# Two-armed wheeled robot for warehouse shelves

**Who and why**
- Warehouses are short of pickers. They want a wheeled humanoid robot, with two gripping arms and a camera head, that moves totes and boxes, guided over the site's wireless network.
- Our first robots must be at work in customers' aisles this year, and our own people must be able to change a gripper or a drive on site.

**Work**
- Lift 11.3 kg in each hand, 22.6 kg with both, at hand heights from 300 mm to 1.1 m, with the load's centre up to 250 mm ahead of the base's front edge.
- Handle 4 kg in all at full reach, up to 1.5 m high.
- Reach at least 800 mm from shoulder to fingertip.
- Hold tote walls, and boxes up to 90 mm wide.
- Move sideways along a shelf while facing it.
- Turn its view through 150° and look 60° down.

**Limits**
- Base no longer than 700 mm; pass a 700 mm gap with the arms hanging.
- Pass a 2.1 m doorway at any working height.
- At most 100 kg.
- 1.2 m/s empty; stand still within 1.2 m of an emergency stop.
- 16 hours on one charge, at work 45% of the time: 135 W mean, from 48 V batteries to suit our chargers.
- Dry, level, indoor concrete floors.

**Safety**
- Emergency stop to ISO 13850, in reach from the front and from behind.
- No arm or load may drop when power fails.

**Making**
- 50 a year, by a machine shop with a small assembly crew.
- No tool that takes more than six weeks to make.
- The shop's equipment for free-form covers holds pieces up to 165 x 165 x 300 mm.

## Design

**Holding 22.6 kg out in front**

The load decides the layout, so I start there. The shoulders sit 115 mm behind the base's front edge, so the brief's load hangs 365 mm ahead of them and 335 mm ahead of the front wheels. That is 222 N x 0.335 m = 74 Nm trying to tip the robot. I want 1.5 times that, 111 Nm, from its own weight. At 80 kg its centre of mass must then lie 142 mm behind the front wheels. So the front wheels go as far forward as they fit, 215 mm ahead of the base's centre, and the two 5.75 kg batteries go into the rear corners.

Two driven wheels and castors would be simpler, but that base must turn to go along a shelf, and the load's centre would sweep a 550 mm radius into the racks. Three steered, driven wheels go sideways directly, and three always touch the floor without springs. A triangle tips easily over its rear corners, so a ball castor hangs there, 3 mm off the ground.

Each hub motor gives 6 Nm on an 82.5 mm radius, 218 N for all three. Turning a loaded front wheel on the spot takes about 0.6 x 500 N x 12.5 mm = 3.8 Nm, and the steering drive gives 10.

**Getting from 300 mm to 1.1 m**

With elbows down, level hands and the load within 440 mm of the shoulders, the arm covers heights from about 250 to 720 mm below the shoulder. The brief asks for 800 mm, so the shoulders must move. A hinged waist loses: to drop the shoulders by 400 mm, an 800 mm torso leans 60° and carries chest and arms 690 mm forward, past the front wheels. I choose a vertical lift with 900 mm of stroke, which puts the shoulder axis between 648 and 1548 mm. Near the bottom the arms must first swing forward, to clear the base.

Carriage, arms, head and load come to an estimated 64 kg, or 628 N. The 400 W motor, through 15:1 and 30-tooth pulleys, gives 700 N for good and 1400 N at peak. A 16 mm ball screw with 10 mm lead would need 3000 rpm for 0.5 m/s and would whip at about 1600. Two toothed belts do not care about length.

The column's core is a 120 x 90 mm aluminium extrusion, whose simple die should fit the six weeks. Load, arms and chest bend it with about 265 Nm. Over a section modulus of at least 27 700 mm³ that is under 10 MPa. Two size 15 rails lie on seats milled in one set-up. Their four blocks stand 144 mm apart; the payload puts about 460 N on each and the arms add roughly half as much again, against a rated 11.4 kN.

**Seven axes an arm, with the cables inside**

From shoulder to fingertip the arm measures 340 + 58 + 228 + 90 + 205 = 921 mm. Planetary gears with 10 arcminutes of play would let the hand wander 2.5 mm for the shoulder alone, so I use strain wave reducers. Hollow shafts let the cables chain from driver to driver, with no loops to catch on racks. One family of actuators in four sizes serves steering and arms.

- Shoulder, 87 Nm rated and 204 peak: 5 kg in one hand at full reach asks 43 Nm, and the stretched arm adds an estimated 40.
- Arm twist and elbow, 64 and 120: a level forearm with the full load asks 111 N x 0.536 m = 59 Nm, and its own weight about 14 more. That 73 exceeds the reducer's mean rating. With an empty way back the cycle's mean is about 58, and the motor gives 84 for good.
- Forearm twist and both wrist axes, 31 and 70: 111 N at 250 mm is 28 Nm, and about 30 with the gripper's weight. This is my thinnest margin.

Motors, reducers, crossed roller bearings and brakes are bought; housings, flanges and shafts are turned. The spigot alone centres each output and a dowel in a radial slot only clocks it, so the two never fight. Two tie screws close an actuator, so it can be run on the bench before it goes into an arm.

Shoulder block, upper arm and forearm are pairs of 6061 plates joined by webs or rungs, milled in two set-ups. Castings would need patterns and then the same machining. The shoulder's pitch link is a plate closed by a lid, because it must take the roll motor's torque in twist and a bare plate is soft that way. The elbow link is offset by 110 mm and stays an open plate; 100 N sideways at the hand springs it an estimated 3 mm.

**A grip that holds on friction**

Two geared fingers open to 110 mm. Their tips swivel 18° each way, so the pads lie flat on a tote wall or a wide box. At rated torque the pads press with about 65 N, which carries only 2 x 65 x 0.6 = 78 N. So the motor squeezes harder for a moment and its brake keeps that. A grip by friction alone should hold twice the load, which takes 2 x 111 / (2 x 0.6) = 185 N at the pads. A servo that peaks at 10 Nm gives 160 N, only 1.7 times the load. So I specify a 46 mm servo with a peak of 12 Nm and a brake that holds as much: 192 N at the pads, and 230 N of friction against 111. I allow it 40 g more, which takes 0.06 Nm of the wrist's thin margin. At the peak the pinion tooth sees 12 Nm / 8 mm = 1500 N, roughly 425 MPa at its root, hence case-hardened 16MnCr5.

**Skins, wiring and stopping**

Most covers are PA12, sintered from powder, since moulds take too long. The chamber decides their seams: the upper arm's cover, the chest front and the rear box are each printed in two and bonded. The column's cap, 230 x 210 mm, is too wide for it and is vacuum formed from ABS over a simple form. The wheel arches are cut flat from ABS and bent hot. Flat panels are laser-cut 5052, and the chassis is welded from it.

Two 7 mm trunk cables climb the column in a chain and pass through ducts beside it to the chest. The arms' bus cable is 4.5 mm in a 12 mm bore; from the forearm on, a 2.4 mm lead runs in 8.5 mm.

Stop buttons sit on chest and back. Each opens two loops that cut the drives and the brakes' supply without software. Spring brakes then hold all fourteen arm joints, the lift, both grippers and the rear wheel. The shoulder's 2 Nm brake holds 200 Nm behind its 100:1. I brake only the rear wheel: its grip fades as weight moves forward, so it cannot throw the robot on its face.

**Building and mending it**

Chassis, lift drive and wheels come first, then core, rails, carriage and belts, then base electronics and panels. The arms are built outward from the chest frame on a bench, and the frame goes onto the carriage with twelve M4 screws. With its covers off and its lead unplugged, a gripper comes off at eight M3 screws. A drive comes out whole, but the links beyond it must come off first and their cables be unthreaded.

**Against the brief**

- Size: met. The base is 603 mm long over its screw heads, the hanging arms 604 mm wide (700 allowed for each), and the head reaches about 1.87 m (2.1) at the top of the lift.
- Mass: not shown. The specification is 80 kg, but my piece-by-piece estimate is nearer 92, too close to the limit of 100. It must be weighed, and lightened if over.
- Full load: not shown yet. At 92 kg the centre of mass must lie 123 mm behind the front wheels, which has to be worked out from the pieces. The lift's 628 N of 700 before friction, the elbows' 58 Nm of 64, the wrists' 30 of 31 and the 230 N of friction in each hand, where twice the load asks 222, are too close for estimates. I need firm figures or stronger drives, then tilting and grip tests and a measurement of the wrists' torque. I expect the 1.5 to hold up to 440 mm ahead of the shoulders. Beyond that the controller must keep a load chart, down to 5 kg in all at full reach, which covers the 4 kg. With the arm raised, the hands pass 1.5 m.
- Reach 921 mm (800 asked), tote walls, boxes to about 100 mm (90), sideways travel, view 180° (150°) and 70° down (60°): met.
- Speed 1.4 m/s (1.2): met. Stopping: to be tested. With the arms held in, the rear brake's 8 Nm gives 97 N, so even at 92 kg it stands within 0.93 m of the brake closing. The 1.2 m leave 0.19 s for that, which its data must confirm. With the arms stretched out or the full load the rear wheel grips less, and the controller must hold the speed to 1 m/s or less.
- Endurance: 2.16 kWh usable at 135 W is 16 hours on estimated draws and new cells, so not shown: a reserve needs larger packs. Unbroken work gives only 10.
- ISO 13850: met for the colours. The wells are white and the standard asks for yellow behind the buttons, so a yellow ABS plate is bonded to the floor of each, which spares masking the paint. Both buttons are in reach, 0.62 to 1.56 m up and within 15 mm of the base's edges. The stop circuit and holding on power loss: provided for, to be tested. First the circuit's performance level and the lift brake's torque, which isn't in the model yet, must be settled.
- Six-week tools: open until the makers of the extrusion's die and the cap's form confirm. Cover sizes: met by every printed piece, with the upper arm's shell at 299 mm of 300; the column's cap and the wheel arches are formed from sheet instead.
- Wireless guidance and 48 V: met by the bought computer and packs. The chargers' voltage and plug must still be asked for.
- Changes on site: met for the gripper; for the drives, to be tested.
- 50 a year, the first this year: open. Shop hours and delivery times have to be added up.

I accept some weak spots. The castors allow only small sills. The return copper on the arm and wrist driver boards may run hot and needs a test, but I size it for what the fuses let through. Each arm's two fuses share a return whose two plug poles take 8 A each. A 15 A fuse beside the 4 A one would pass 19 A, so the larger is a 10 A one, and the controller holds the four drives behind it to 400 W, or 8.3 A. For the 14 A of both fuses the return is 5 mm wide in copper 0.07 mm thick. Over some 20 mm from socket to socket that is 1 milliohm and 0.2 W; the thick copper makes the boards dearer. The 0.4 mm seam between the rear rims is finer than the panels behind them, so those two will need fitting by hand.

design.py (build123d, millimetres) builds the pieces and their assembly, and ends with product, the parts list, where each made piece names the folder of its shop programs. Part 1 of 6:

FILE: design.py
"""Wheeled two-armed warehouse robot: three steered wheels, a belt lift, two seven-axis arms with grippers, a tilt and pan head."""
import functools
import math
from contextlib import contextmanager
from types import SimpleNamespace

from build123d import *


X, Y, Z = Vector(1, 0, 0), Vector(0, 1, 0), Vector(0, 0, 1)
FOOT = (Align.CENTER, Align.CENTER, Align.MIN)

# Shop standards
PITCH = {2: 0.4, 2.5: 0.45, 3: 0.5, 4: 0.7, 5: 0.8, 6: 1.0, 8: 1.25, 12: 1.75}
CLEAR = {2.5: 2.9, 3: 3.4, 4: 4.5, 5: 5.5, 6: 6.6, 8: 9.0}
SKIN, WALL = 1.5, 2  # printed covers: those that stand on posts, and those that are screwed through their wall
SEAM = 0.2  # half the gap between two covers
LEAD_IN = 0.5
CENTRE_HOLE = (1.73, 3)  # radius and depth
SLIP = 0.02  # over size of a reamed pilot or dowel hole
GROOVE, GROOVE_PLAY = 2, 0.06  # a plate stands this deep in its neighbour
DOWEL, STOUT_DOWEL, SUNK, SUNK_D = 3, (4, 12), 4.2, 7.6  # a sunk M4 head lies this deep, in a hole this wide
DOWEL_L, DOWEL_SEAT, DOWEL_PLAY = 12, 5, 0.2  # an actuator's dowel: its length, its depth in the reducer, and its radial room each way in a slot
TAPPER, TAPPER_PILOT = 2.9, 2.3  # thread-forming screws
CLINCH_HOLE, TIGHT = 4.2, 0.01  # for an M3 clinch nut; over size of a bearing's journal, k5
WEB_SCREWS, WEB_INSET = (32, 72, 112), 5  # the webs that close a pair of plates to a box
POST_D, POST_BORE, POST_FLOOR = 10, 6.5, 3  # screw posts of the covers
VENT_W, VENT_SLOT, VENT_PITCH, VENT_ROWS, VENT_PAIR = 19, 2, 4.5, 7, 24

# Actuators: z is the axis, the output face lies on z = 0
LARGE = SimpleNamespace(name="Large", family="Arm", frame=25, od=110, spline=85, length=34, ring=22, teeth=63.5, wave=9, recess=80, flange=4, lug=5, mount_pcd=102, out_pcd=77, m=4, n=8,
                        body=92, motor=85, stack=13, coils=24, gap=63, rotor=51, rim=2.2, web=3, back=5, ratio=100, rated=87, peak=204, speed=120)
MEDIUM = SimpleNamespace(name="Medium", family="Arm", frame=20, od=90, spline=70, length=29, ring=20, teeth=50.8, wave=7.5, recess=64, flange=4, lug=5, mount_pcd=84, out_pcd=62, m=3, n=8,
                         body=76, motor=70, stack=10, coils=20, gap=51, rotor=40, rim=2, web=3, back=5, ratio=160, rated=64, peak=120, speed=120)  # the reducer's limits for mean and repeated torque; the motor gives 84 N m for good
WRIST = SimpleNamespace(name="Wrist", family="Wrist", frame=17, od=80, spline=60, length=26.5, ring=17.5, teeth=43.2, wave=6.5, recess=53, flange=3, lug=4, mount_pcd=74, out_pcd=54, m=3, n=8,
                        body=66, motor=60, stack=10, coils=19, gap=43, rotor=33, rim=1.8, web=2, back=4.5, ratio=100, rated=31, peak=70, speed=200)
SMALL = SimpleNamespace(name="Small", family="Small", frame=14, od=70, spline=50, length=23.5, ring=16.5, teeth=35.6, wave=6, recess=44, flange=3, lug=4, mount_pcd=64, out_pcd=44, m=3, n=4,
                        body=56, motor=50, stack=8, coils=16, gap=35, rotor=26, rim=1.6, web=2, back=5.5, ratio=100, rated=10, peak=36, speed=200)  # steers a wheel
WIDE_BORE = dict(bore_size="Arm", tube=14, tube_bore=12, hollow=15, pilot=20, pilot_h=3)
NARROW_BORE = dict(bore_size="Small", tube=10, tube_bore=8.5, hollow=11, pilot=14, pilot_h=2.5)
ARM_CORE = dict(WIDE_BORE, socket_x=24.25, sockets=(-6.2, 6.2), kind="6804", bearing=(20, 32, 7), spring=(31.6, 26.4, 0.4, 1.6, 3, 50), nose=19, board=72, board_pcd=60, board_m=3, board_screw=30, well=3, post=8.6, standoff=18, magnet=2,
                lead=(30, 0), brake=12, brake_name="Brake", brake_d=68, brake_foot=7.5, brake_screw=12, boss=(38, 4), disc=(50, 7.5, 2, 13), brake_lead=27)  # disc: diameter, depth, thickness and its hub's end
WRIST_CORE = dict(NARROW_BORE, socket_x=23.4, sockets=(), kind="6803", bearing=(17, 26, 5), spring=(25.6, 21.4, 0.3, 1.4, 3.2, 40), nose=16, board=61, board_pcd=54, board_m=2.5, board_screw=20, well=6, post=5.6, standoff=11.5, magnet=1.5,
                  lead=(-13, -22.3), brake=8, brake_name="Wrist brake", brake_d=47, brake_foot=4, brake_screw=8, boss=(30, 2), disc=(42, 5, 1.5, 8), brake_lead=20)
SMALL_CORE = dict(NARROW_BORE, socket_x=20.5, sockets=(0,), kind="6802", bearing=(15, 24, 5), spring=(23.6, 19.6, 0.3, 1.4, 3, 35), nose=14, board=52, board_pcd=45, board_m=2.5, board_screw=16, well=3, post=5.6, standoff=3.5, magnet=1.5,
                  lead=(-10, -17), brake=0, boss=(0, 0))  # spring: outside, bore, sheet, fitted and free height, newtons
BOARD_T, AIR_GAP, NOSE_FLAT, CAP_H, SHIM_T, BRAKE_TURN = 1.6, 0.6, 0.5, 9.4, 0.3, 20  # the brake's own screws lie between those of the board
BUS_SOCKET, BUS_MATED = (6, 10.9, 9.9), 15.6  # Molex Nano-Fit, eight poles
FLAT_SOCKET, FLAT_PLUG = ((-3.4, 4.2), 16, 2), (7, 13)  # Molex Pico-Lock 2.0, six poles; the plug's far end and its width
SHOE, SHOE_LEAD = ((15.5, 19.5), 11, 8), 6.7  # the moulded end of a wrist board's lead, and the height at which that leaves it
SLIM_D, SLIM_L, SLIM_NOSE = 7.5, 14, 6  # the plug at that lead's other end passes the cable tube
TIE_POST, GRIP_L = (3.6, 5, 6.2), 4  # on an arm actuator's cap; the length on which a split bush grips its cable
TUBE_LIP, TUBE_BUSH, HUB_H, HUB_LIP, TIE_M, TIE_L = 0.8, 6, 3.5, 0.5, 2.5, 20  # the cable tube's stop and rear bush, the output magnet's hub, the screws that close an actuator
TRUNNION_SKIRT, TRUNNION_WALL, TRUNNION_SCREWS = 6, 2, (80, 150, 210, 280)  # the screws' angles
for a, core in ((LARGE, ARM_CORE), (MEDIUM, ARM_CORE), (WRIST, WRIST_CORE), (SMALL, SMALL_CORE)):
    vars(a).update(core)
    a.z_back = -a.flange - a.length  # the reducer's rear face
    a.seat = -a.z_back + a.lug  # from the output face to the mounting face
    a.slot_depth = DOWEL_L - DOWEL_SEAT - a.flange + 0.5  # in the plate on its output
    a.z_coils = a.z_back - a.web - 1
    a.z_stack = a.z_coils - (a.coils + a.stack) / 2  # the stack's rear face
    a.z_wall = a.z_coils - a.coils - 0.5
    a.z_rear = a.z_wall - a.back
    a.z_front_bearing = a.z_back - a.web
    a.z_rear_bearing = a.z_rear - a.boss[1] + 1
    a.z_board = a.z_rear - a.standoff - BOARD_T
    a.z_magnet = a.z_board + BOARD_T + 1.5
    a.z_end = a.z_board - CAP_H
    a.z_spring = a.z_front_bearing + a.bearing[2]
SERVO_D, SERVO_L, SERVO_PCD, SERVO_BOSS, SERVO_REACH, SERVO_OUT_PCD, SERVO_BORE = 46, 36, 38, 26, 12, 18, 8  # bought actuator of neck and grippers

# Base
BASE_W, BASE_L, BASE_CORNER, BASE_SIDE, BASE_TAIL = 276, 296, 39, 188, 99  # half sizes of the panels' outline
SKIRT_Z, SKIRT_H, TRIM_T, TRIM_W, ARCH_Z, RIM_H, RIM_W = 50, 23, 4, 29, 191, 26, 20
ARCH_X, ARCH_Y, ARCH_LAP = 134, -131, 4
RIM_X, RIM_Y, PANEL_SEAM = 140, -90, 198  # seams
PANEL_T, SHEET_T, PANEL_R, WELL_T, FRAME_T, FRAME_R, TOP_T = 1.21, 1.52, 2.5, 1.9, 2.28, 3, 4.76
WHEEL_D, WHEEL_W, HUB_W, AXLE_D, AXLE_FLAT = 165, 50, 80, 12, 10
WHEELS = {"left": (210, -215), "right": (-210, -215), "rear": (0, 215)}
FORK_IN, FORK_T, FORK_W, CROWN_T, CROWN_Z, FORK_SCREW = 46, 10, 34, 10, 186, 10
TIE_W, TIE_Z = 2.5, 74  # above the axle
TRUNK_D, BUS_D, FLAT_D, LEAD_D, SIGNAL_D, CORE_D = 7, 4.5, 2.4, 3, 2.5, 1.5  # cables
FLOOR_Z, WELL_X, WELL_Y, TAIL_WELL = 56, 116, 121, 100
TOP_Z = CROWN_Z + SMALL.seat
DECK_POST, POST_STUD, DECK_POSTS = 80, 5, [(s * 165, -215) for s in (1, -1)]
DECK_Z = TOP_Z + TOP_T + DECK_POST
RIM_Z = DECK_Z + PANEL_T + 3
RIM_SCREW_Z, SKIRT_SCREW_Z, ARCH_SCREW_Z, LEG_SCREW_Z = DECK_Z - 12, 67, 206, 125
RIM_FRONT_SCREWS, RIM_CORNER_SCREWS, RIM_CHAMFER_SCREWS, RIM_SIDE_SCREWS, TAIL_SCREWS = (95, 0, -95), (170, 216), (-10, 10), (-170, -30, 130), (40, 150)
SKIRT_FRONT_SCREW, SKIRT_SIDE_SCREWS, ARCH_SCREW_X, TAIL_ARCH_SCREW = 58, (-60, 130), 119, 50
SENSOR_X, SENSOR_Y, SENSOR_Z, SENSOR_STEP, SENSOR_SPAN = 172, -70, 251, 26, 23
REAR_SENSOR, SENSOR_PAD = Vector(0, BASE_L - RIM_W - 0.5, 316), 3  # in the rear flare, above the rim
CASTORS = [(s * 215, 150) for s in (1, -1)]
BATTERY_X, BATTERY_Y, BATTERY_H, BATTERY_FOOT, BATTERY_SOCKET = 110, 99, 142, 14, 47  # a pack in each rear corner, as far behind the front wheels as it can stand
BATTERY_SCREWS = [(122, 111), (254, 111), (254, 172), (122, 255)]
DRIVERS = {"left wheel": (125, -152), "right wheel": (-125, -152), "rear wheel": (0, -27), "lift": (0, -102)}
POWER_AT, POWER_BOARD, POWER_HOLES, BOARD_POST = (0, -225), (140, 110), [(x, y) for x in (-64, 0, 64) for y in (-49, 49)], 8
POWER_PORTS = {"battery": (44, 44), "trunk": (18, 44), "lift": (-20, 42), "rear wheel": (-50, 38), "left wheel": (54, 16), "right wheel": (-54, 16), "dump": (62, -28),
               "converter": (42, -47), "sensors": (17, -48), "switches": (-17, -48), "standby": (-46, -47), "coils": (-63, -28), "stop": (-30, -4)}
CONTACTORS, CONVERTER_AT, FUSE_AT, STANDBY_AT, DUMP_AT, FUSE_H, EAR_PITCH = [(-105, -50), (105, -50)], (108, -240), (-105, -240), (-139, -70), (215, -148), 22, 62
EARED = [*[("Contactor", at, 0) for at in CONTACTORS], ("Converter", CONVERTER_AT, 0), ("Main fuse", FUSE_AT, 0), ("Standby fuse", STANDBY_AT, 0), ("Dump resistor", DUMP_AT, 90)]
FLARE_FLANGE = 8
FLARE_Z, FLARE_LEDGE, FLARE_MID, FLARE_JOINT, FLARE_SCREWS = 466, 8, (170, 366), 100, [(240, 45), (240, 150)]

# Column and lift
COL_W, COL_FRONT, COL_BACK, COL_T, COL_R, COL_SEAM = 115, 15, 225, 0.91, 8, 1728
SLOT_X, SLOT_W, SLOT_TOP, CHANNEL_W = 30, 12, 1663, 39
STRIP_W, STRIP_D, STRIP_T, STRIP_R, STRIP_BACK = 47.625, 9.525, 1.2, 1.5, 22  # the strip between the slots is a flat tube of 1 7/8 x 3/8 inch
EDGE_SEAM, EDGE_LAP, EDGE_SCREW_X, EDGE_SCREWS = 62, 79, 71, range(420, 1621, 200)  # the strips beside the slots
CAP_ROWS = [(0, 115, 105, 9), (24, 112.6, 102.6, 14), (46, 106, 97, 24), (64, 95, 87, 31), (80, 78, 71, 35), (93, 56, 51, 32), (102, 26, 22, 18)]  # height, half width, half depth, corner
BUMPER, BUMPER_X, BUMPER_Z, BUMPER_SCREW = (38, 16, 73), 86, 1663, 22
CORE_W, CORE_FRONT, CORE_BACK, CORE_WALL, CORE_PAD, CORE_PAD_W, CORE_TOP = 60, 60, 150, 2.2, 4.4, 18, 1712
CORE_Z = TOP_Z + TOP_T
CORE_SCREW_Y = (CORE_FRONT + 11, CORE_BACK - 11)
RAIL_X, RAIL_Z, RAIL_L, RAIL_PITCH, RAIL_H, BLOCK_Z, BLOCK_HOLES = 52, 540, 1120, 60, 28, 72, 26
RAIL_W, SEAT_RIB, SEAT_H, SEAT_Z = 15, 41.5, 1.5, 485  # the rails' seats are milled into two ribs of the extrusion
RAIL_HOLES = range(20, RAIL_L, RAIL_PITCH)
RAIL_SCREWS = [RAIL_Z + hole for hole in RAIL_HOLES]
PULLEY_TEETH, BELT_PITCH, BELT_W, BELT_X, BELT_BACK, BELT_LAND, BELT_TEETH = 30, 5, 15, 18, 1.168, 0.572, 656  # HTD 5M
PULLEY_R = PULLEY_TEETH * BELT_PITCH / (2 * math.pi)
CLAMP_PAD, CLAMP, CLAMP_SCREWS, CLAMP_TEETH, CLAMP_GROOVE = 9, (82, 54, 8), (-30, -10, 10, 30), 16, (3.3, 2.2)
SHAFT_Y, SHAFT_Z, SHAFT_D = CORE_FRONT - RAIL_H + CLAMP_PAD + PULLEY_R + BELT_BACK, 178, 20
IDLER_Z = SHAFT_Z + (BELT_TEETH - PULLEY_TEETH) * BELT_PITCH / 2
CHEEK_X, CHEEK_T, CHEEK_SCREWS, GEARBOX_PILOT, GEARBOX_PCD, GEARBOX_BORE = 67, 12, (-95, 25, 105), 40, 70, 14
LIFT_BEARING, CHEEK_LIP, FOOT_X = (17, 30, 7), 1.9, CHEEK_X + CHEEK_T / 2
GUSSET_T, GUSSET_FOOT, GUSSET_SCREWS, GUSSET_FEET, NUT_BAR = 6, (19.5, 14, 13), (255, 300, 345), (*CHEEK_SCREWS[1:], 162), (12, 10)
IDLER_SCREW_Z, TROUGH_SCREWS, CHAIN_SCREWS = 1697, (440, 1680), (520, 1000)
IDLER_D, IDLER_L, IDLER_W, JACK_X, IDLER_T, IDLER_LEDGE = 12, 35, 20, 13.5, 6, 5  # each idler hangs on two screws, which tension its belt and set its track
IDLER_BEAM, BEAM_SCREW_Y, JACK_L = (30, 16), 8, 55
IDLER_TOP = IDLER_Z + JACK_L - IDLER_BEAM[1] - 5  # the beam's underside
FRAME_Z, FRAME_H, FRAME_TAB, FRAME_JOINT, FRAME_SCREW_Y = (402, CORE_TOP), 34, 12, -3, (60, 180)  # column frames
RIB_Z, RIB_T, RIB_FOOT, RIB_SCREW = EDGE_SCREWS[2:5:2], 3, 5, 7  # ribs that hold the covers between the frames
GLIDE_L, GLIDE_T, GLIDE_TONGUE, GLIDE_GAP, GLIDE_SEAT = 14, 1.5, 6.5, 0.8, 3.3  # on both ends of the carriage
LIFT = (-710, 190)
CARRIAGE, CARRIAGE_T, BLADE_H, BLADE_T, BLADE_SCREWS = (72, 105), 8, 55, 8, (-45, -27, -9, 9, 27, 45)
BUFFER_D, BUFFER_H, STOP_H, SWITCH_Y = 15, 15, 36, CORE_SCREW_Y[0]
STOP_FOOT, STOP_HOLES, SWITCH_HOLES = 12, (19, 30), 8

# Chest, band, rear box, neck and head
SHOULDER = Vector(242, -185, 1358)
CHEST_ROWS = [(-73, 129, -85, 72, 14), (-66, 136, -95, 77, 16), (-50, 139, -100, 80, 18), (45, 139, -100, 80, 18), (66, 134, -92, 77, 20),
              (92, 121, -74, 66, 24), (120, 103, -52, 47, 26), (145, 82, -28, 22, 18)]  # height, half width, front, back, corner
CHEST_BACK_Y, CHEST_PLATE_T, CHEST_RING_T, CHEST_HALF, CHEST_SCREW, CHEST_TOP_SCREW, CHEST_RING_SCREWS = 62, 12, 8, 57, 44, 38, (-45, 0, 45)
CHEST_VENT, BUTTON_Z, BUTTON_WELL, BUTTON_HOLE, COLLAR_Z, COLLAR_WALL = (78, 8), 10, (88, 62, 24), 16.2, 58, 4
BUTTON_TAB = (4.4, 6.7, 33)  # a solder tab: across, up and behind the panel
BRIDGE_W, BAND_H, BAND_W, BAND_FRONT, BAND_BACK, BAND_GAP, BAND_FRONT_GAP = 100, 61, 128, -1, 230, 2.5, 4
BAND_SCREW_Y, BAND_SCREW_Z, BRIDGE_Y, BRIDGE_SCREWS = -11, 22, 85, (102, 162)
ARM_Z, ARM_W, ARM_FOOT, ARM_SCREWS, ARM_SIDE_SCREW = 45, 7, 10, (-18, -7), 212  # four milled arms inside the bands carry the rear box
ARM_X = BAND_W - WALL - ARM_W / 2
DUCT_Z, DUCT_T, DUCT_R = (-22, 19), 1.2, 15  # the closed cable duct in each band
BOX_H, BOX_D, BOX_CHAMFER, BOX_BUTTON_Z, BOX_VENT_Z, COMPUTER_Z, COMPUTER_HOLES = 320, 58, (48, 30), -24, 215, 105, 96
FAN_T, FAN_GAP, FAN_HOLES, BUS_BLOCK_Z, BUS_BLOCK_HOLES = 15, 13, [(25 * s, 25 * s) for s in (1, -1)], 26, 20
CHAIN_END_Z, CHAIN_END_SCREWS = 45, (-14, 14)  # on the rear plate
BOX_SCREWS = [(s * 59, z) for s in (1, -1) for z in (-BAND_H + 8, BOX_H - BAND_H - 8)]
NECK = Vector(0, -200, 1462)  # on the tilt axis
NECK_BASE_T, NECK_X, NECK_T, NECK_TOP, NECK_POST_SCREW, NECK_LID_SCREWS = 5, 44, 6, 79, 16, [(s * 78, 50) for s in (1, -1)]
NECK_ROWS = [(0, 42, -33, 33, 20), (30, 42.5, -34, 34, 22), (60, 43.5, -36, 36, 24), (86.5, 44.5, -38, 38, 26)]
NOTCH_W, NOTCH_Z, NECK_SHELL_SCREW, NECK_TOP_SCREW = 89, -28, 14, 13
HEAD_Z = NECK_TOP + SERVO_REACH  # pan output above the tilt axis
HEAD_ROWS = [(-98, 76, 22, 104, 36), (-92, 80, 15, 108, 37), (-80, 83, 7, 112, 38), (-62, 84, -0.5, 114, 38), (-40, 84, -3.5, 115, 38), (-15, 84, -3.5, 115, 38), (10, 81, -3.5, 112, 37), (32, 73, -3, 105, 36),
             (49, 60, 2, 94, 34), (60, 45, 13, 81, 28), (65, 30, 26, 68, 18)]  # along y: half width, bottom, top, corner
HEAD_CUFF = (100, -14)  # bore and lower edge of the cuff round the neck's top
EYE_X, EYE_Z, VISOR, VISOR_T, LENS_D, CAMERA_Y, CAMERA_HOLES = 35, 65, (139, 68), 2, 30, -58, 28
HEAD_PLATE, HEAD_SCREW_X, HEAD_SHELL_SCREW, BRACKET_SCREWS = (-42, 28, 28), 18, (58, 58), [(s * 20, -34) for s in (1, -1)]

# Arm, hanging straight: x outward, y backward, z up, from the shoulder's centre
PITCH_X, ROLL_Y, TWIST_Z, ELBOW_Z, ELBOW_X = -97, 183, -69, -340, -63  # output faces
FORE_Y, FORE_Z, WRIST_Z, WRIST_Y, HAND_Z, HAND_X = 110, -58, -228, 41.5, -90, 31
PITCH_T, RING_T, HUB_T, PLATE_T, THIN_T = 12, 14, 10, 8, 6
PITCH_W, PITCH_SCREWS, PITCH_COVER_SCREWS = 41, (-35, -23.5, -12, 12, 23.5, 35), (62, 172)
LID_T, LID_START, LID_WALL, LID_ROOF, LID_SCREWS, PITCH_FLOOR = 13, 26, 10, 2.5, (36, 80, 124, 160, 196, 218), 3.5  # the pitch link's box
ROLL_BOX, ROLL_BOX_Y, ROLL_BOX_SCREWS = (60, -155), (192, 205, 309), [(s * 44, z) for s in (1, -1) for z in (-52, -118)]
ROLL_WING_SCREWS, ROLL_CABLE = [(-64, s * 26) for s in (1, -1)], 78
BLOCK_HALF, BLOCK_FRONT, BLOCK_TOP, BLOCK_BOTTOM, BLOCK_SPLIT = 53, -58, 50, -67.5, -55
BEAM_Z, BEAM_W, BEAM_SCREWS, BLOCK_SCREWS = -TWIST_Z - MEDIUM.seat, 45, (-24, -12, 0, 12, 24), (54, 157)
UPPER_HALF, UPPER_R, UPPER_SPLIT, UPPER_JOINT, TWIST_HUB, UPPER_SCREW = 59, 57, -45, -98, (96, 70), 41
SIDE_X = -ELBOW_X - MEDIUM.seat  # outer faces of the upper arm's side plates
UPPER_PLATE_W, UPPER_COVER_SCREWS = 47, [(x, s * 36) for x in (230, 128, 56) for s in (1, -1)]
ELBOW_COVER, ELBOW_IN, ELBOW_OUT, ELBOW_SPLIT = (FORE_Z + 2, 52), -114, 50, -43
ELBOW_T, ELBOW_HALF, ELBOW_RIB, ELBOW_LUG, ELBOW_DOWEL = 10, 42, (4.5, 18, 29), (11, 17), 22  # the ring's ribs: width and two depths; their lugs: width and length
ELBOW_COVER_SCREWS = [(-46, FORE_Y + 12), (-46, FORE_Y - 12), (-97, -24)]
FORE_HALF, FORE_END, FORE_NOTCH, FORE_PLATE_W, FORE_BRACE, FORE_SCREW, FORE_COVER_SCREWS = (39, 55), -263, -184, 31, 174, 23, (28, 160)
COUPLER_H, COUPLER_Y = 16, (-4.5, 4.5)
WRIST_R, WRIST_HALF, WRIST_FLAT, WRIST_COVER_SCREWS = 42.5, 40.5, 40.5, (-27, 17)
WRIST_FOOT, WRIST_LUG, WRIST_SCREW, WRIST_ROWS, WRIST_DOWEL = (32, 20), (28, 22), 27, (4, 15.5), 8  # a ring's foot: half width and depth; its lugs' inner corner
HAND_HALF, HAND_START, HAND_END, DECK_Y, HAND_DECK_T, HAND_GROOVE, HAND_SCREWS = (41, 36), -25, -114, 4, 6, 1.5, (-51, -75)
HAND_TOP_SCREWS, HAND_BOTTOM_SCREWS, HAND_DECK, HAND_DECK_HALF, EAR_STUD = [(s * 26.5, -84) for s in (1, -1)], [(s * 16, -78) for s in (1, -1)], (45, 102), 36, (13, 18.5)
FINGER_RANGE = (-17.3, 16.7)  # degrees; from 110 mm open until the pads touch
GEAR_MODULE, FINGER_TEETH, PINION_TEETH, GEAR_W, FINGER_Z, PINION_X, FINGER_TIP = 1, 54, 16, 12, -93, -2, -205
PINION_HEX, HEX_R, BACKLASH, FINGER_HUB, PINION_BUSH, PINION_COLLAR = 7, 0.6, 0.08, 7, (12, 14, 4), 13.2
FINGER_X = GEAR_MODULE * FINGER_TEETH / 2
PINION_Z = FINGER_Z + math.sqrt((GEAR_MODULE * (FINGER_TEETH + PINION_TEETH) / 2) ** 2 - (FINGER_X + PINION_X) ** 2)
GEAR_Y, PIVOT_D, PIVOT_L, PIVOT_BUSH, PAD_T = DECK_Y + HAND_DECK_T + 0.5, 8, 30, 20, 2
SECTORS = {1: (3.5, 3.5, 180), -1: (4, 11, 180 / FINGER_TEETH)}  # outer and inner finger's gear: teeth toward the tips and toward the wrist, and its turn on the lever
YOKE_Y, YOKE_POST, YOKE_POSTS, YOKE_SCREW = (GEAR_Y + PIVOT_BUSH - 0.3, HAND_HALF[1] - SKIN), (17, 11), [(-27, -53, 0), (23, -62, 90)], 20  # carries the far ends of both pivots and of the pinion
SERVO_SOCKET = (22, -14.5, -6.5)  # on the gripper's servo

# A finger, from its pivot: outward, and toward its tip
LEVER_SCREWS, LEVER_DOWEL, LEVER_ROOT, SPINE, SPINE_HALF = [(-12, -6.5), (-1, 13.5)], (-20, 1), (24, 38), (5.5, 17.5), 6
FINGER_FACE, FINGER_HALF, FINGER_WAIST, PADDLE_END = 2.5, (26, 10), 67, 73.5  # the face under the pads; half widths at root and tip, and where the taper starts
TIP_PIN, TIP_PIN_SIZE, TIP_BACK, TIP_GAP, TIP_WEB, TIP_SWING, TIP_NOSE, TIP_WASHER = (9.2, 94), (4, 30), 15.5, 3, 2, 18, 7, (9, 4.3, 0.15, 0.5, 0.9, 7)  # the tips swivel, so that their pads lie flat at any opening

AXES = ("shoulder pitch", "shoulder roll", "arm twist", "elbow", "forearm twist", "wrist pitch", "wrist yaw")
RANGES = ((-60, 180), (-10, 120), (-120, 120), (0, 135), (-150, 150), (-90, 90), (-60, 60))
POSE = {"left": (-16, 3, 12, 63, -6, 0, -11), "right": (-19, 1, 14, 64, 0, 0, -4)}


# Features that many pieces share

def box(x, y, z, mode=Mode.ADD):
    """A block between the limits x, y and z."""
    with Locations((sum(x) / 2, sum(y) / 2, sum(z) / 2)):
        Box(*(abs(b - a) for a, b in (x, y, z)), mode=mode)


def both(half):
    return -half, half


def pins(points, way, d, length, mode=Mode.ADD):
    """Cylinders that start at the points and run along way."""
    with Locations(*[Plane(Vector(p), z_dir=way).location for p in points]):
        Cylinder(d / 2, length, align=FOOT, mode=mode)


def holes(points, way, d, depth):
    pins(points, way, d, depth, Mode.SUBTRACT)


def tapped(points, way, m, depth):
    """Blind threads; the tap drill runs three pitches further."""
    holes(points, way, m, depth)
    holes(points, way, round(m - PITCH[m], 2), depth + 3 * PITCH[m])


def piloted(point, way, d, depth):
    """A locating bore with its lead-in."""
    holes([point], way, d, depth)
    with Locations(Plane(Vector(point), z_dir=way).location):
        Cone(d / 2 + LEAD_IN, d / 2, LEAD_IN, align=FOOT, mode=Mode.SUBTRACT)


def circle_of(pcd, n, z=0.0, start=None):
    """A bolt circle; unless start says otherwise it straddles the x axis."""
    first = 180 / n if start is None else start
    return [(pcd / 2 * math.cos(math.radians(first + k * 360 / n)), pcd / 2 * math.sin(math.radians(first + k * 360 / n)), z) for k in range(n)]


def outline(corners, plane=Plane.XY):
    """A face through corners (u, v) or (u, v, radius)."""
    with BuildSketch() as sketch:
        Polygon(*[c[:2] for c in corners], align=None)
        for u, v, r in (c for c in corners if len(c) > 2 and c[2] > 0):
            fillet(sketch.vertices().sort_by_distance((u, v, 0))[0], r)
    face = sketch.sketch.face()
    return plane * (face if face.normal_at().Z > 0 else -face)


def mirrored(half):
    """Corners of one side, continued across the first axis."""
    return [*half, *[(c[0], -c[1], *c[2:]) for c in reversed(half)]]


def across(axis, at):
    """The sketch plane square to an axis: (y, z) on X, (x, z) on Y, (x, y) on Z."""
    return {"X": Plane.YZ.offset(at), "Y": Plane.XZ.offset(-at), "Z": Plane.XY.offset(at)}[axis]


def prism(corners, axis, span, mode=Mode.ADD):
    extrude(outline(corners, across(axis, span[0])), span[1] - span[0], dir={"X": X, "Y": Y, "Z": Z}[axis], mode=mode)


def rounded(u, v, r):
    return [(u[0], v[0], r), (u[1], v[0], r), (u[1], v[1], r), (u[0], v[1], r)]


def window(u, v, r, span):
    prism(rounded(u, v, r), "Z", span, Mode.SUBTRACT)


def chamfered(profile):
    """Corners (r, z) or (r, z, chamfer), with the chamfers worked out."""
    points = []
    for before, corner, after in zip([profile[-1], *profile], profile, [*profile[1:], profile[0]]):
        here = Vector(corner[:2])
        points += [tuple(here + (Vector(other[:2]) - here).normalized() * corner[2])[:2] for other in (before, after)] if len(corner) > 2 else [corner]
    return points


def turned(profile, mode=Mode.ADD):
    revolve(outline(chamfered(profile), Plane.XZ), Axis.Z, mode=mode)


def ring(bore, od, z0, z1, edge=0.0):
    corner = (edge,) if edge else ()
    turned([(bore / 2, z0, *corner), (od / 2, z0, *corner), (od / 2, z1, *corner), (bore / 2, z1, *corner)])


def offset_path(path, by, closed=False):
    """The path moved to its left."""
    points, out = [Vector(p[:2]) for p in path], []
    for k, p in enumerate(points):
        legs = [(points[(i + 1) % len(points)] - points[i]).normalized() for i in (k - 1, k) if closed or 0 <= i < len(points) - 1]
        first, last = (Z.cross(leg) for leg in (legs[0], legs[-1]))
        out.append(tuple(p + (first + last) * (by / (1 + first.dot(last))))[:2])
    return out


def folded(path, t, r):
    """The section of a bent sheet: path is its outside and turns left at each bend."""
    inside = offset_path(path, t)
    return [path[0], *[(*p, r + t) for p in path[1:-1]], path[-1], inside[-1], *[(*p, r) for p in inside[-2:0:-1]], inside[0]]


def sections(rows, inset, axis, shut):
    """Rounded rectangles from rows (place, half width, from, to, corner); with an inset, those of the room inside."""
    faces = []
    for k, (place, half, low, high, r) in enumerate(rows):
        a, b = rows[max(k - 1, 0)], rows[min(k + 1, len(rows) - 1)]
        straight = any(row[1:] == rows[k][1:] and row != rows[k] for row in (a, b))
        slopes = [0 if straight else out * (b[i] - a[i]) / (b[0] - a[0]) for i, out in ((1, 1), (2, -1), (3, 1))]
        lean = math.atan(sum(slopes) / 3)
        shift = inset * math.sin(lean)
        if inset and k in (0, len(rows) - 1):
            shift = (1 if k == 0 else -1) * (inset if shut[k > 0] else -0.5)
        dw, dl, dh = (inset * math.hypot(1, slope) - slope * shift for slope in slopes)
        faces.append(outline(rounded(both(half - dw), (low + dl, high - dh), r - inset * math.cos(lean)), across(axis, place + shift)))
    return faces


def lofted(rows, inset, axis="Z", shut=(False, True)):
    """A smooth solid through the sections."""
    return Solid.make_loft([f.outer_wire() for f in sections(rows, inset, axis, shut)])


def shell(skin, wall=SKIN):
    add(skin(0))
    add(skin(wall), mode=Mode.SUBTRACT)


def keep(x=both(2000), y=both(2000), z=both(2000)):
    box(x, y, z, Mode.INTERSECT)


def vents(centre, way, along, depth=14, blocks=2):
    """Blocks of slots, cut from centre along way; the slots lie along the second direction."""
    with Locations(Plane(Vector(centre), x_dir=along, z_dir=way).location), GridLocations(VENT_PAIR, VENT_PITCH, blocks, VENT_ROWS):
        Box(VENT_W, VENT_SLOT, depth, align=FOOT, mode=Mode.SUBTRACT)


def posts(skin, points, way, d=POST_D, reach=120):
    """Posts from the points out to the cover's wall."""
    with Locations(*[Plane(Vector(p), z_dir=way).location for p in points]):
        stock = Cylinder(d / 2, reach, align=FOOT, mode=Mode.PRIVATE)
    for post in stock.solids():
        add(post & skin(WALL / 2))


def screw_posts(skin, points, way, m=3, reach=120):
    """Posts that stand on the frame at the points, each with a deep well for the head of its screw."""
    grow = 2 * (m - 3)
    posts(skin, points, way, POST_D + grow, reach)
    holes([Vector(p) + way * POST_FLOOR for p in points], way, POST_BORE + grow, reach)
    holes(points, way, CLEAR[m], POST_FLOOR)


def pilot_posts(skin, points, way, reach=120):
    """Posts for thread-forming screws."""
    posts(skin, points, way, POST_D - 2, reach)
    holes(points, way, TAPPER_PILOT, 11)


def dowel_slot(a, way, depth):
    """Radial, so that the spigot or pilot alone centres the piece and the dowel only clocks it."""
    with BuildSketch() as slot, Locations((-a.out_pcd / 2, 0)):
        SlotCenterToCenter(2 * DOWEL_PLAY, DOWEL + SLIP)
    extrude(slot.sketch, depth, dir=way, mode=Mode.SUBTRACT)


def output_holes(a, t):
    """Pilot, dowel slot and screw holes of a plate that lies on an actuator's output."""
    piloted((0, 0, 0), Z, a.pilot + SLIP, t)
    holes(circle_of(a.out_pcd, a.n), Z, CLEAR[a.m], t)
    dowel_slot(a, Z, a.slot_depth)


def hub_pocket(a, t, floor=3):
    """Lightens a plate between an output's pilot and its screws."""
    turned([(a.pilot / 2 + 3, floor), (a.out_pcd / 2 - a.m - 2, floor), (a.out_pcd / 2 - a.m - 2, t), (a.pilot / 2 + 3, t)], Mode.SUBTRACT)


def mount_holes(a, t):
    """Bore and threads of a plate that carries an actuator; its face lies on z = 0."""
    piloted((0, 0, 0), -Z, a.body + 0.05, t)
    holes(circle_of(a.mount_pcd, a.n), -Z, a.m, t)


def groove(at, width, z, along="Y", length=400):
    """The seat of a plate that stands on this one."""
    span = (at - GROOVE_PLAY / 2, at + width + GROOVE_PLAY / 2)
    box(*((span, both(length / 2)) if along == "Y" else (both(length / 2), span)), z, Mode.SUBTRACT)


def other_hand(part):
    with BuildPart() as p:
        add(mirror(part, Plane.YZ, mode=Mode.PRIVATE))
    return p.part


# Covers of the arm, as on the left one

LID_SCREW_Y = PITCH_W - LID_WALL / 2
PITCH_COVER_POINTS = [(PITCH_X + PITCH_T + LID_T, y, LID_SCREW_Y) for y in PITCH_COVER_SCREWS]


@functools.cache
def pitch_skin(i):
    inner, outer = PITCH_X - 2 - 2 * i, PITCH_X + 31 - i
    with BuildPart() as p:
        prism([(-52 + i, 51 - i, 30 - i), (ROLL_BOX_Y[0] + 20, 51 - i), (ROLL_BOX_Y[0] + 20, -70 + i), (125, -70 + i, 40), (72, -51 + i, 40), (-52 + i, -51 + i, 30 - i)], "X", (inner, outer))
        fillet(p.faces().sort_by(Axis.X)[-1].edges().filter_by_position(Axis.Y, -100, ROLL_BOX_Y[0] + 10), 6 - i)
    return p.part


@functools.cache
def make_left_pitch_cover():
    with BuildPart() as p:
        shell(pitch_skin)
        keep(y=(-100, ROLL_BOX_Y[0] - 2 * SEAM))
        screw_posts(pitch_skin, PITCH_COVER_POINTS, X)
    return p.part


@functools.cache
def roll_skin(i):
    half, low = ROLL_BOX
    with BuildPart() as p:
        prism([(-half + i, half - i, 45 - i), (half - i, half - i, 45 - i), (half - i, low + i, 38 - i), (-half + i, low + i, 38 - i)], "Y", (ROLL_BOX_Y[0] + i, ROLL_BOX_Y[2] - i))
        fillet(p.faces().sort_by(Axis.Y)[-1].edges(), 18 - i)
        fillet(p.faces().sort_by(Axis.Y)[0].edges(), 5 - i)
        with BuildPart() as wing:  # reaches over the pitch plate
            prism(rounded((PITCH_X - 7.8 + i, 0), (-70 + i, 51 - i), 8 - i), "Y", (ROLL_BOX_Y[0] + i, ROLL_BOX_Y[2] - 36 - i))
            fillet(wing.faces().sort_by(Axis.Y)[-1].edges(), 7 - i)
    return p.part


@functools.cache
def make_left_roll_cover():
    rear = ROLL_Y + LARGE.seat + RING_T
    with BuildPart() as p:
        shell(roll_skin)
        keep(y=(ROLL_BOX_Y[1] + SEAM, 400))
        vents((0, ROLL_BOX_Y[2] - 42, ROLL_BOX[0] + 1), -Z, X, 9)
        screw_posts(roll_skin, [(x, rear, z) for x, z in ROLL_BOX_SCREWS + ROLL_WING_SCREWS], Y)
    return p.part


@functools.cache
def make_left_roll_face():
    rear = ROLL_Y + LARGE.seat + RING_T
    with BuildPart() as p:
        shell(roll_skin)
        keep(y=(0, ROLL_BOX_Y[1] - SEAM))
        holes([(0, ROLL_BOX_Y[0], 0)], Y, LARGE.spline + 3, WALL)
        box((PITCH_X - 10, PITCH_X + 27), ROLL_BOX_Y[:2], both(44), Mode.SUBTRACT)
        pilot_posts(roll_skin, [(x, rear, z) for x, z in ROLL_BOX_SCREWS], -Y)
    return p.part


@functools.cache
def block_skin(i):
    with BuildPart() as p:
        box(both(BLOCK_HALF - i), (BLOCK_FRONT + i, ROLL_BOX_Y[0] + 40), (BLOCK_BOTTOM + i, BLOCK_TOP - i))
        fillet(p.edges().filter_by_position(Axis.Z, -20, 100).filter_by_position(Axis.Y, -100, ROLL_Y), 32 - i)
        fillet(p.faces().sort_by(Axis.Z)[0].edges().filter_by_position(Axis.Y, -100, ROLL_Y), 7 - i)
    return p.part


def make_shoulder_hood():
    with BuildPart() as p:
        shell(block_skin)
        keep(y=(-100, ROLL_BOX_Y[0] - 1.5), z=(BLOCK_SPLIT + SEAM, 100))
        vents((0, BLOCK_FRONT - 1, 6), Y, X, 7)
        screw_posts(block_skin, [(0, y, BEAM_Z) for y in BLOCK_SCREWS], Z)
    return p.part


def make_shoulder_tray():
    with BuildPart() as p:
        shell(block_skin)
        keep(y=(-100, ROLL_BOX_Y[0] - 1.5), z=(-100, BLOCK_SPLIT - SEAM))
        holes([(0, 0, BLOCK_BOTTOM)], Z, MEDIUM.spline + 3, WALL)
        screw_posts(block_skin, [(0, y, -BEAM_Z) for y in BLOCK_SCREWS], -Z)
    return p.part


@functools.cache
def upper_skin(i):
    r, top = UPPER_R - i, TWIST_Z - 1 - i
    with BuildPart() as p:
        with BuildSketch(across("X", -UPPER_HALF + i)):
            with BuildLine():
                Polyline((-r, ELBOW_Z), (-r, top), (r, top), (r, ELBOW_Z))
                ThreePointArc((r, ELBOW_Z), (0, ELBOW_Z - r), (-r, ELBOW_Z))
            make_face()
        extrude(amount=2 * (UPPER_HALF - i), dir=X)
        for side, radius in ((-1, 24), (0, 12)):
            fillet(p.faces().sort_by(Axis.X)[side].edges().filter_by_position(Axis.Z, -500, top - 1), radius - i)
        fillet(p.faces().sort_by(Axis.Z)[-1].edges(), 8 - i)
    return p.part


def upper_collar(side):
    # bonded to its cover and painted with it, since the two as one are too long for the printer
    hub_x, hub_y, top = TWIST_HUB[1] / 2 + 0.5, TWIST_HUB[0] / 2 + 0.5, TWIST_Z - 1
    with BuildPart() as p:
        shell(upper_skin)
        keep(x=sorted((UPPER_SPLIT + side * SEAM, side * 100)), z=(UPPER_JOINT, 0))
        if side > 0:
            window((-80, hub_x), both(hub_y), 8, (top - 5, top + 1))
        else:
            box((UPPER_SPLIT - 1, -hub_x), both(hub_y - 0.5), (top - SKIN, top))
    return p.part


def make_upper_arm_collar():
    return upper_collar(1)


def make_lid_collar():
    return upper_collar(-1)


def upper_cover(side, screws):
    with BuildPart() as p:
        shell(upper_skin)
        keep(x=sorted((UPPER_SPLIT + side * SEAM, side * 100)), z=(-500, UPPER_JOINT))
        if side > 0:
            vents((UPPER_HALF, 0, ELBOW_Z + 92), -X, Z, 4)
        else:
            vents((-UPPER_HALF, 0, ELBOW_Z + 195), X, Y, 4)
            holes([(-UPPER_HALF, 0, ELBOW_Z)], X, MEDIUM.spline + 3, WALL)
        screw_posts(upper_skin, [(side * SIDE_X, y, ELBOW_Z + x) for x, y in screws], X * side)
    return p.part


def make_upper_arm_shell():
    return upper_cover(1, UPPER_COVER_SCREWS)


def make_upper_arm_lid():
    return upper_cover(-1, UPPER_COVER_SCREWS[:2] + UPPER_COVER_SCREWS[4:])


@functools.cache
def elbow_skin(i):
    """From the elbow's axis."""
    face, near, far = -UPPER_HALF - 1.5 - i, UPPER_R + 2 + i, 2 * FORE_Y - UPPER_R - 2 - i
    with BuildPart() as p:
        prism([(ELBOW_IN + i, -52 + i, 22 - i), (face, -52 + i, 14 - i), (face, near, 3 + i), (ELBOW_OUT - i, near, 34 - i), (ELBOW_OUT - i, far, 34 - i), (ELBOW_IN + 18 + i, far, 24 - i)], "Z", (ELBOW_COVER[0] + i, ELBOW_COVER[1] - i))
        fillet(p.faces().sort_by(Axis.Z)[-1].edges(), 13 - i)
        fillet(p.faces().sort_by(Axis.Z)[0].edges(), 8 - i)
    return p.part


@functools.cache
def make_left_elbow_shell():
    with BuildPart() as p:
        shell(elbow_skin)
        r = MEDIUM.spline / 2 + 1.5
        keep(y=(SEAM - r, 300), z=(ELBOW_SPLIT + SEAM, 100))
        prism([(-r, -60), (r, -60), (r, r, r - 0.5), (-r, r, r - 0.5)], "X", (ELBOW_X, -UPPER_HALF), Mode.SUBTRACT)
        screw_posts(elbow_skin, [(x, y, FORE_Z + WRIST.seat + PLATE_T) for x, y in ELBOW_COVER_SCREWS], Z)
    return p.part


@functools.cache
def make_left_elbow_face():
    with BuildPart() as p:
        shell(elbow_skin)
        box(both(200), (-MEDIUM.spline / 2 - 1.5 - SEAM, 300), (ELBOW_SPLIT - SEAM, 100), Mode.SUBTRACT)
        holes([(0, FORE_Y, ELBOW_COVER[0])], Z, WRIST.spline + 3, WALL)
        pilot_posts(elbow_skin, [(x, y, FORE_Z + WRIST.seat + (PLATE_T if y < 0 else 0)) for x, y in ELBOW_COVER_SCREWS], -Z)
    return p.part


@functools.cache
def fore_skin(i):
    """From the forearm's output face."""
    hx, hy = FORE_HALF
    with BuildPart() as p:
        prism([(-hx + i, -1.5 - i, 12 - i), (hx - i, -1.5 - i, 12 - i), (hx - i, FORE_END + i, 24 - i), (-hx + i, FORE_END + i, 24 - i)], "Y", both(hy - i))
        fillet([e for f in p.faces().filter_by(Axis.Y) for e in f.edges()], 9 - i)
    return p.part


@functools.cache
def make_forearm_shell():
    with BuildPart() as p:
        shell(fore_skin)
        keep(x=(SEAM, 100))
        box(both(50), both(WRIST_Y + 0.8), (FORE_END, FORE_NOTCH), Mode.SUBTRACT)
        box(both(FORE_PLATE_W + 0.5), both(WRIST_Y + THIN_T + 0.5), (-6, 0), Mode.SUBTRACT)
        box(both(FORE_SCREW + 4), both(WRIST_Y + THIN_T + 4.5), (-6, 0), Mode.SUBTRACT)
        for s in (1, -1):
            vents((18, s * FORE_HALF[1], -48), Y * -s, X, 4, 1)
        screw_posts(fore_skin, [(FORE_PLATE_W, s * (WRIST_Y + THIN_T / 2), -z) for s in (1, -1) for z in FORE_COVER_SCREWS], X)
    return p.part


@functools.cache
def wrist_skin(i):
    """From the wrist's pitch axis."""
    r, step, half, back = WRIST_R - i, HAND_Z + WRIST_FLAT - 3.5 + i, WRIST_HALF - i, HAND_X + WRIST.z_end - 2.5 + i
    with BuildPart() as p:
        with BuildPart() as first:
            prism([(-r, step, 6 - i), (r, step, 6 - i), (r, r, r - 0.5), (-r, r, r - 0.5)], "Y", both(half))
            fillet([e for f in first.faces().filter_by(Axis.Y) for e in f.edges()], 3.5 - i)
        with BuildPart() as second:
            prism(rounded(both(r), (HAND_Z - r, HAND_Z + r), r - 0.5), "X", (back, HAND_X - 1.5 - i))
            fillet([e for f in second.faces().filter_by(Axis.X) for e in f.edges()], 3.5 - i)
        box((back + 0.3, HAND_X - 2 - i), both(WRIST_FOOT[0] + WALL + 0.5 - i), (HAND_Z, -WRIST_FLAT - 1.5 - i))
    return p.part


def wrist_cover(side, hole):
    with BuildPart() as p:
        shell(wrist_skin, WALL)
        keep(y=sorted((side * SEAM, side * 100)))
        holes([(0, side * WRIST_HALF, 0)], Y * -side, hole, WALL)
        holes([(HAND_X, 0, HAND_Z)], -X, WRIST.spline + 3, 4)
        holes([(x, side * WRIST_HALF, HAND_Z / 2) for x in WRIST_COVER_SCREWS], Y * -side, CLEAR[3], WALL)
    return p.part


def make_wrist_front_cover():
    return wrist_cover(-1, WRIST.pilot + 4)


def make_wrist_back_cover():
    return wrist_cover(1, WRIST.spline + 3)


@functools.cache
def hand_skin(i):
    """From the wrist's yaw axis."""
    (hx, hy), ear = HAND_HALF, WRIST.spline / 2 + 3.5 - i
    with BuildPart() as p:
        box(both(hx - i), both(hy - i), (HAND_END + i, HAND_START + 2 * i))
        fillet(p.edges().filter_by_position(Axis.Z, -200, HAND_START - 1), 7 - i)
        prism([(-ear, HAND_START - 10), (ear, HAND_START - 10), (ear, ear, ear - 1), (-ear, ear, ear - 1)], "X", (HAND_X - 0.5 - i, hx - i))
    return p.part


def hand_cover(side):
    split = DECK_Y + HAND_DECK_T / 2
    with BuildPart() as p:
        shell(hand_skin)
        keep(y=sorted((split + side * SEAM, side * 100)))
        holes([(HAND_X - 0.5, 0, 0)], -X, 2 * WRIST_R + 3, 100)
        for s in (1, -1):  # the fingers come out here
            box((s * 14, s * 50), (-28, 32), (HAND_END, FINGER_Z - 3), Mode.SUBTRACT)
        pins([(HAND_HALF[0] - SKIN / 2, side * EAR_STUD[0], EAR_STUD[1])], -X, 4, HAND_HALF[0] - SKIN / 2 - HAND_X - THIN_T)  # the ear rests on the gripper's plate
        if side < 0:  # boss over the actuator
            pins([(0, -HAND_HALF[1], PINION_Z - 6)], -Y, 52, 1.5)
            screw_posts(hand_skin, [(x, DECK_Y, z) for x, z in HAND_TOP_SCREWS], -Y)
        else:
            holes([(x, HAND_HALF[1], z) for x, z in HAND_BOTTOM_SCREWS], -Y, CLEAR[3], SKIN)
    return p.part

def make_gripper_top():
    return hand_cover(-1)


def make_gripper_bottom():
    return hand_cover(1)


# A finger's pieces lie in the deck's coordinates: x across, y toward the tip, z through the hand

FINGER_L, LEVER_Z = FINGER_Z - FINGER_TIP, (GEAR_Y + GEAR_W, GEAR_Y + GEAR_W + FINGER_HUB)
TIP_FLOOR, TIP_START = TIP_PIN[0] - FINGER_FACE - TIP_WEB, PADDLE_END + TIP_GAP


def sided(side, corners):
    return [(side * c[0], *c[1:]) for c in corners]


def finger_half(along):
    """Half a finger's width, where it tapers."""
    return FINGER_HALF[0] - (FINGER_HALF[0] - FINGER_HALF[1]) * (along - FINGER_WAIST) / (FINGER_L - FINGER_WAIST)


def on_stop(along):
    """A place on one of the two flats of the lever's nose, against which the tip's web stops."""
    swing = math.radians(TIP_SWING)
    return TIP_PIN[0] + (abs(along - TIP_PIN[1]) * math.sin(swing) - TIP_FLOOR) / math.cos(swing), along


def lever(side):
    """The finger's backbone: its hub lies on the gear, and its spine runs in the middle of the hand."""
    (near, far), (inner, outer), pin, toe = LEVER_ROOT, SPINE, TIP_PIN[1], TIP_PIN[1] + TIP_NOSE
    with BuildPart() as p:
        prism(sided(side, [(9, -9, 8), (-14, -13, 6), (-24.5, -2, 4), (-24.5, 4, 4), (-5, 20, 6), (FINGER_FACE - 1, near + 3, 10), (inner, far), (outer, far), (outer, near - 3, 6), (9, 4, 10)]), "Z", LEVER_Z)
        box((side * inner, side * outer), LEVER_ROOT, (-SPINE_HALF, LEVER_Z[0]))
        nose = [(*on_stop(PADDLE_END), 5), on_stop(pin - 2), on_stop(pin + 2), (*on_stop(toe), 1), (TIP_BACK - 1.5, toe, 3), (TIP_BACK, pin, 20)]
        prism(sided(side, [(inner, far), *nose, (outer, PADDLE_END, 20), (outer, far)]), "Z", both(SPINE_HALF))
        screws = [(side * u, v, LEVER_Z[1]) for u, v in LEVER_SCREWS]
        holes(screws, -Z, CLEAR[4], FINGER_HUB)
        holes(screws, -Z, SUNK_D, SUNK)
        for (u, v), d in (((0, 0), PIVOT_D + 2), (LEVER_DOWEL, STOUT_DOWEL[0]), (TIP_PIN, TIP_PIN_SIZE[0])):
            holes([(side * u, v, -SPINE_HALF)], Z, d + SLIP, LEVER_Z[1] + SPINE_HALF)
    return p.part


def make_outer_lever():
    return lever(1)


def make_inner_lever():
    return lever(-1)


def finger(side):
    """The paddle, which is bonded round its lever."""
    (near, far), (inner, outer), half, gap = LEVER_ROOT, SPINE, FINGER_HALF[0], 0.1
    with BuildPart() as p:
        prism(sided(side, [(FINGER_FACE, near), (outer, near, 4), (TIP_BACK, PADDLE_END, 2), (FINGER_FACE, PADDLE_END)]), "Z", both(half))
        prism(mirrored([(near, half), (FINGER_WAIST, half, 30), (PADDLE_END, finger_half(PADDLE_END))]), "X", both(30), Mode.INTERSECT)
        bed = [(inner - gap, near), (inner - gap, far), (on_stop(PADDLE_END)[0] - gap, PADDLE_END), (30, PADDLE_END), (30, near)]
        prism(sided(side, bed), "Z", both(SPINE_HALF + gap), Mode.SUBTRACT)
        box((side * (inner - gap), side * 30), (near, far + gap), (0, half), Mode.SUBTRACT)
        box(both(30), (near, far + gap), (LEVER_Z[0] - gap, half), Mode.SUBTRACT)
    return p.part


def make_outer_finger():
    return finger(1)


def make_inner_finger():
    return finger(-1)


def make_finger_tip():
    """From its pin; x is outward. A spring washer in its slot holds it where the last grip has left it."""
    (u, v), slot = TIP_PIN, (-SPINE_HALF - TIP_WASHER[3], SPINE_HALF)
    start, end = TIP_START - v, FINGER_L - v
    with BuildPart() as p:
        prism(mirrored([(start, finger_half(TIP_START), 2), (end, FINGER_HALF[1], 6)]), "X", (FINGER_FACE - u, TIP_BACK - u))
        fillet(p.faces().sort_by(Axis.X)[-1].edges(), 1.5)
        box((-TIP_FLOOR, 30), (start, TIP_NOSE + 3), slot, Mode.SUBTRACT)
        holes([(0, 0, -FINGER_HALF[0])], Z, TIP_PIN_SIZE[0] + 0.2, 2 * FINGER_HALF[0])
    return p.part


def make_finger_pad():
    with BuildPart() as p:
        prism(rounded((LEVER_ROOT[0] + 3, PADDLE_END - 2.5), both(22), 3), "Z", (0, PAD_T))
    return p.part


def make_tip_pad():
    with BuildPart() as p:
        prism(mirrored([(along, finger_half(along) - 1.5, r) for along, r in ((TIP_START + 1.5, 2), (FINGER_L - 1.5, 4))]), "Z", (0, PAD_T))
    return p.part


# Covers of the base

def plan(by=0.0):
    """The base's outline, so much larger than its panels."""
    half = [(BASE_W - BASE_CORNER, -BASE_L), (BASE_W, BASE_CORNER - BASE_L), (BASE_W, BASE_SIDE), (BASE_TAIL, BASE_L)]
    return offset_path(half + [(-x, y) for x, y in reversed(half)], -by, closed=True)


TAIL_WAY = Vector(BASE_TAIL - BASE_W, BASE_L - BASE_SIDE).normalized()
TAIL_OUT = TAIL_WAY.cross(Z)
TAIL_L = math.hypot(BASE_TAIL - BASE_W, BASE_L - BASE_SIDE)
TAIL_ARCH = TAIL_L - 10  # the rear arch's edge, along the slanted panel


def on_tail(along, z, out=0.0):
    return Vector(BASE_W, BASE_SIDE, z) + TAIL_WAY * along + TAIL_OUT * out


def beyond_tail(along):
    """The outline of all that lies past this place of the slanted panel, up to the middle."""
    return [tuple(on_tail(along, 0, out))[:2] for out in (-30, 30)] + [(0, BASE_L + 60), (0, BASE_L - 60)]


def rim():
    prism(plan(TRIM_T), "Z", (RIM_Z - RIM_H, RIM_Z))
    fillet(edges().group_by(Axis.Z)[-1], 3)
    prism(plan(), "Z", (RIM_Z - RIM_H, DECK_Z + PANEL_T), Mode.SUBTRACT)
    prism(plan(-RIM_W), "Z", (DECK_Z, RIM_Z), Mode.SUBTRACT)


def trim(z0, z1):
    prism(plan(TRIM_T), "Z", (z0, z1))
    prism(plan(), "Z", (z0, z1), Mode.SUBTRACT)


def skin_spots(by, front=(), chamfer=(), side=(), tail=(), rear=()):
    """Points from (place, height) on the five kinds of faces of the base, so far outside its panels, with their way out."""
    middle, out = Vector(BASE_W - BASE_CORNER / 2, BASE_CORNER / 2 - BASE_L), Vector(1, -1).normalized()
    faces = (([(x, -BASE_L - by, z) for x, z in front], -Y), ([tuple(middle + Z.cross(out) * u + out * by + Z * z) for u, z in chamfer], out), ([(BASE_W + by, y, z) for y, z in side], X),
             ([tuple(on_tail(u, z, by)) for u, z in tail], TAIL_OUT), ([(x, BASE_L + by, z) for x, z in rear], Y))
    return [face for face in faces if face[0]]


def skin_holes(d, sides=(1,), **spots):
    for s in sides:
        for points, out in skin_spots(TRIM_T, **spots):
            holes([(s * x, y, z) for x, y, z in points], Vector(-s * out.X, -out.Y), d, 10)


# Clinch nuts, as on the left side
CHAMFER_SPOTS, SKIRT_MIDDLE = [(u, RIM_SCREW_Z) for u in RIM_CHAMFER_SCREWS], (0, SKIRT_SCREW_Z)
FLOOR_NUTS = dict(front=[(SKIRT_FRONT_SCREW, SKIRT_SCREW_Z), SKIRT_MIDDLE], side=[(y, SKIRT_SCREW_Z) for y in SKIRT_SIDE_SCREWS])
DECK_NUTS = dict(front=[(x, RIM_SCREW_Z) for x in (*RIM_FRONT_SCREWS[:2], *RIM_CORNER_SCREWS)], side=[(y, RIM_SCREW_Z) for y in RIM_SIDE_SCREWS])
FRONT_PANEL_NUTS = dict(front=[(ARCH_SCREW_X, LEG_SCREW_Z)])
SIDE_PANEL_NUTS = dict(front=[(RIM_CORNER_SCREWS[1], ARCH_SCREW_Z)], chamfer=CHAMFER_SPOTS, side=[(ARCH_Y + TRIM_W / 2, LEG_SCREW_Z)], rear=[(TAIL_ARCH_SCREW, ARCH_SCREW_Z)],
                       tail=[(u, z) for u in TAIL_SCREWS for z in (RIM_SCREW_Z, SKIRT_SCREW_Z)] + [(TAIL_ARCH - TRIM_W / 2, LEG_SCREW_Z)])
FLARE_NUTS = [(s * x, y, DECK_Z) for s in (1, -1) for x, y in FLARE_SCREWS]


def make_front_rim():
    with BuildPart() as p:
        rim()
        keep(x=both(RIM_X - SEAM), y=(-400, 0))
        skin_holes(CLEAR[3], front=[(x, RIM_SCREW_Z) for x in RIM_FRONT_SCREWS])
    return p.part


@functools.cache
def make_left_corner_rim():
    with BuildPart() as p:
        rim()
        keep(x=(RIM_X + SEAM, 400), y=(-400, RIM_Y - SEAM))
        skin_holes(CLEAR[3], front=[(x, RIM_SCREW_Z) for x in RIM_CORNER_SCREWS], chamfer=CHAMFER_SPOTS, side=[(RIM_SIDE_SCREWS[0], RIM_SCREW_Z)])
    return p.part


@functools.cache
def make_left_side_rim():
    with BuildPart() as p:
        rim()
        keep(x=(0, 400), y=(RIM_Y + SEAM, BASE_SIDE - 20 - SEAM))
        skin_holes(CLEAR[3], side=[(y, RIM_SCREW_Z) for y in RIM_SIDE_SCREWS[1:]])
    return p.part


@functools.cache
def make_left_rear_rim():
    with BuildPart() as p:
        rim()
        keep(x=(SEAM, 400), y=(BASE_SIDE - 20 + SEAM, 400))
        skin_holes(CLEAR[3], tail=[(u, RIM_SCREW_Z) for u in TAIL_SCREWS])
    return p.part


@functools.cache
def make_left_arch():
    x, y, top = ARCH_X - TRIM_W, ARCH_Y + TRIM_W, ARCH_Z + TRIM_W
    with BuildPart() as p:
        prism(folded([(0, -BASE_L - TRIM_T), *plan(TRIM_T)[:3]], TRIM_T, TRIM_T), "Z", (SKIRT_Z, top))
        prism([(SEAM, SKIRT_Z), (400, SKIRT_Z), (400, top), (x, top, 20), (x, SKIRT_Z + SKIRT_H), (SEAM, SKIRT_Z + SKIRT_H)], "Y", (-400, 0), Mode.INTERSECT)
        prism([(-400, SKIRT_Z), (y, SKIRT_Z), (y, top, 20), (-400, top)], "X", (0, 400), Mode.INTERSECT)
        box((ARCH_X, 400), (-400, ARCH_Y), (0, ARCH_Z), Mode.SUBTRACT)
        skin_holes(CLEAR[3], front=[SKIRT_MIDDLE, (SKIRT_FRONT_SCREW, SKIRT_SCREW_Z), (ARCH_SCREW_X, LEG_SCREW_Z), (RIM_CORNER_SCREWS[1], ARCH_SCREW_Z)], side=[(ARCH_Y + TRIM_W / 2, LEG_SCREW_Z)])
    return p.part


@functools.cache
def make_left_side_skirt():
    with BuildPart() as p:
        trim(SKIRT_Z, SKIRT_Z + SKIRT_H)
        keep(x=(0, 400), y=(ARCH_Y + TRIM_W + 2 * SEAM, BASE_SIDE - 20 - SEAM))
        skin_holes(CLEAR[3], side=[(y, SKIRT_SCREW_Z) for y in SKIRT_SIDE_SCREWS])
    return p.part


@functools.cache
def make_left_rear_skirt():
    with BuildPart() as p:
        trim(SKIRT_Z, SKIRT_Z + SKIRT_H)
        keep(x=(0, 400), y=(BASE_SIDE - 20 + SEAM, 400))
        prism(beyond_tail(TAIL_ARCH - TRIM_W - 2 * SEAM), "Z", (0, ARCH_Z), Mode.SUBTRACT)
        skin_holes(CLEAR[3], tail=[(u, SKIRT_SCREW_Z) for u in TAIL_SCREWS])
    return p.part
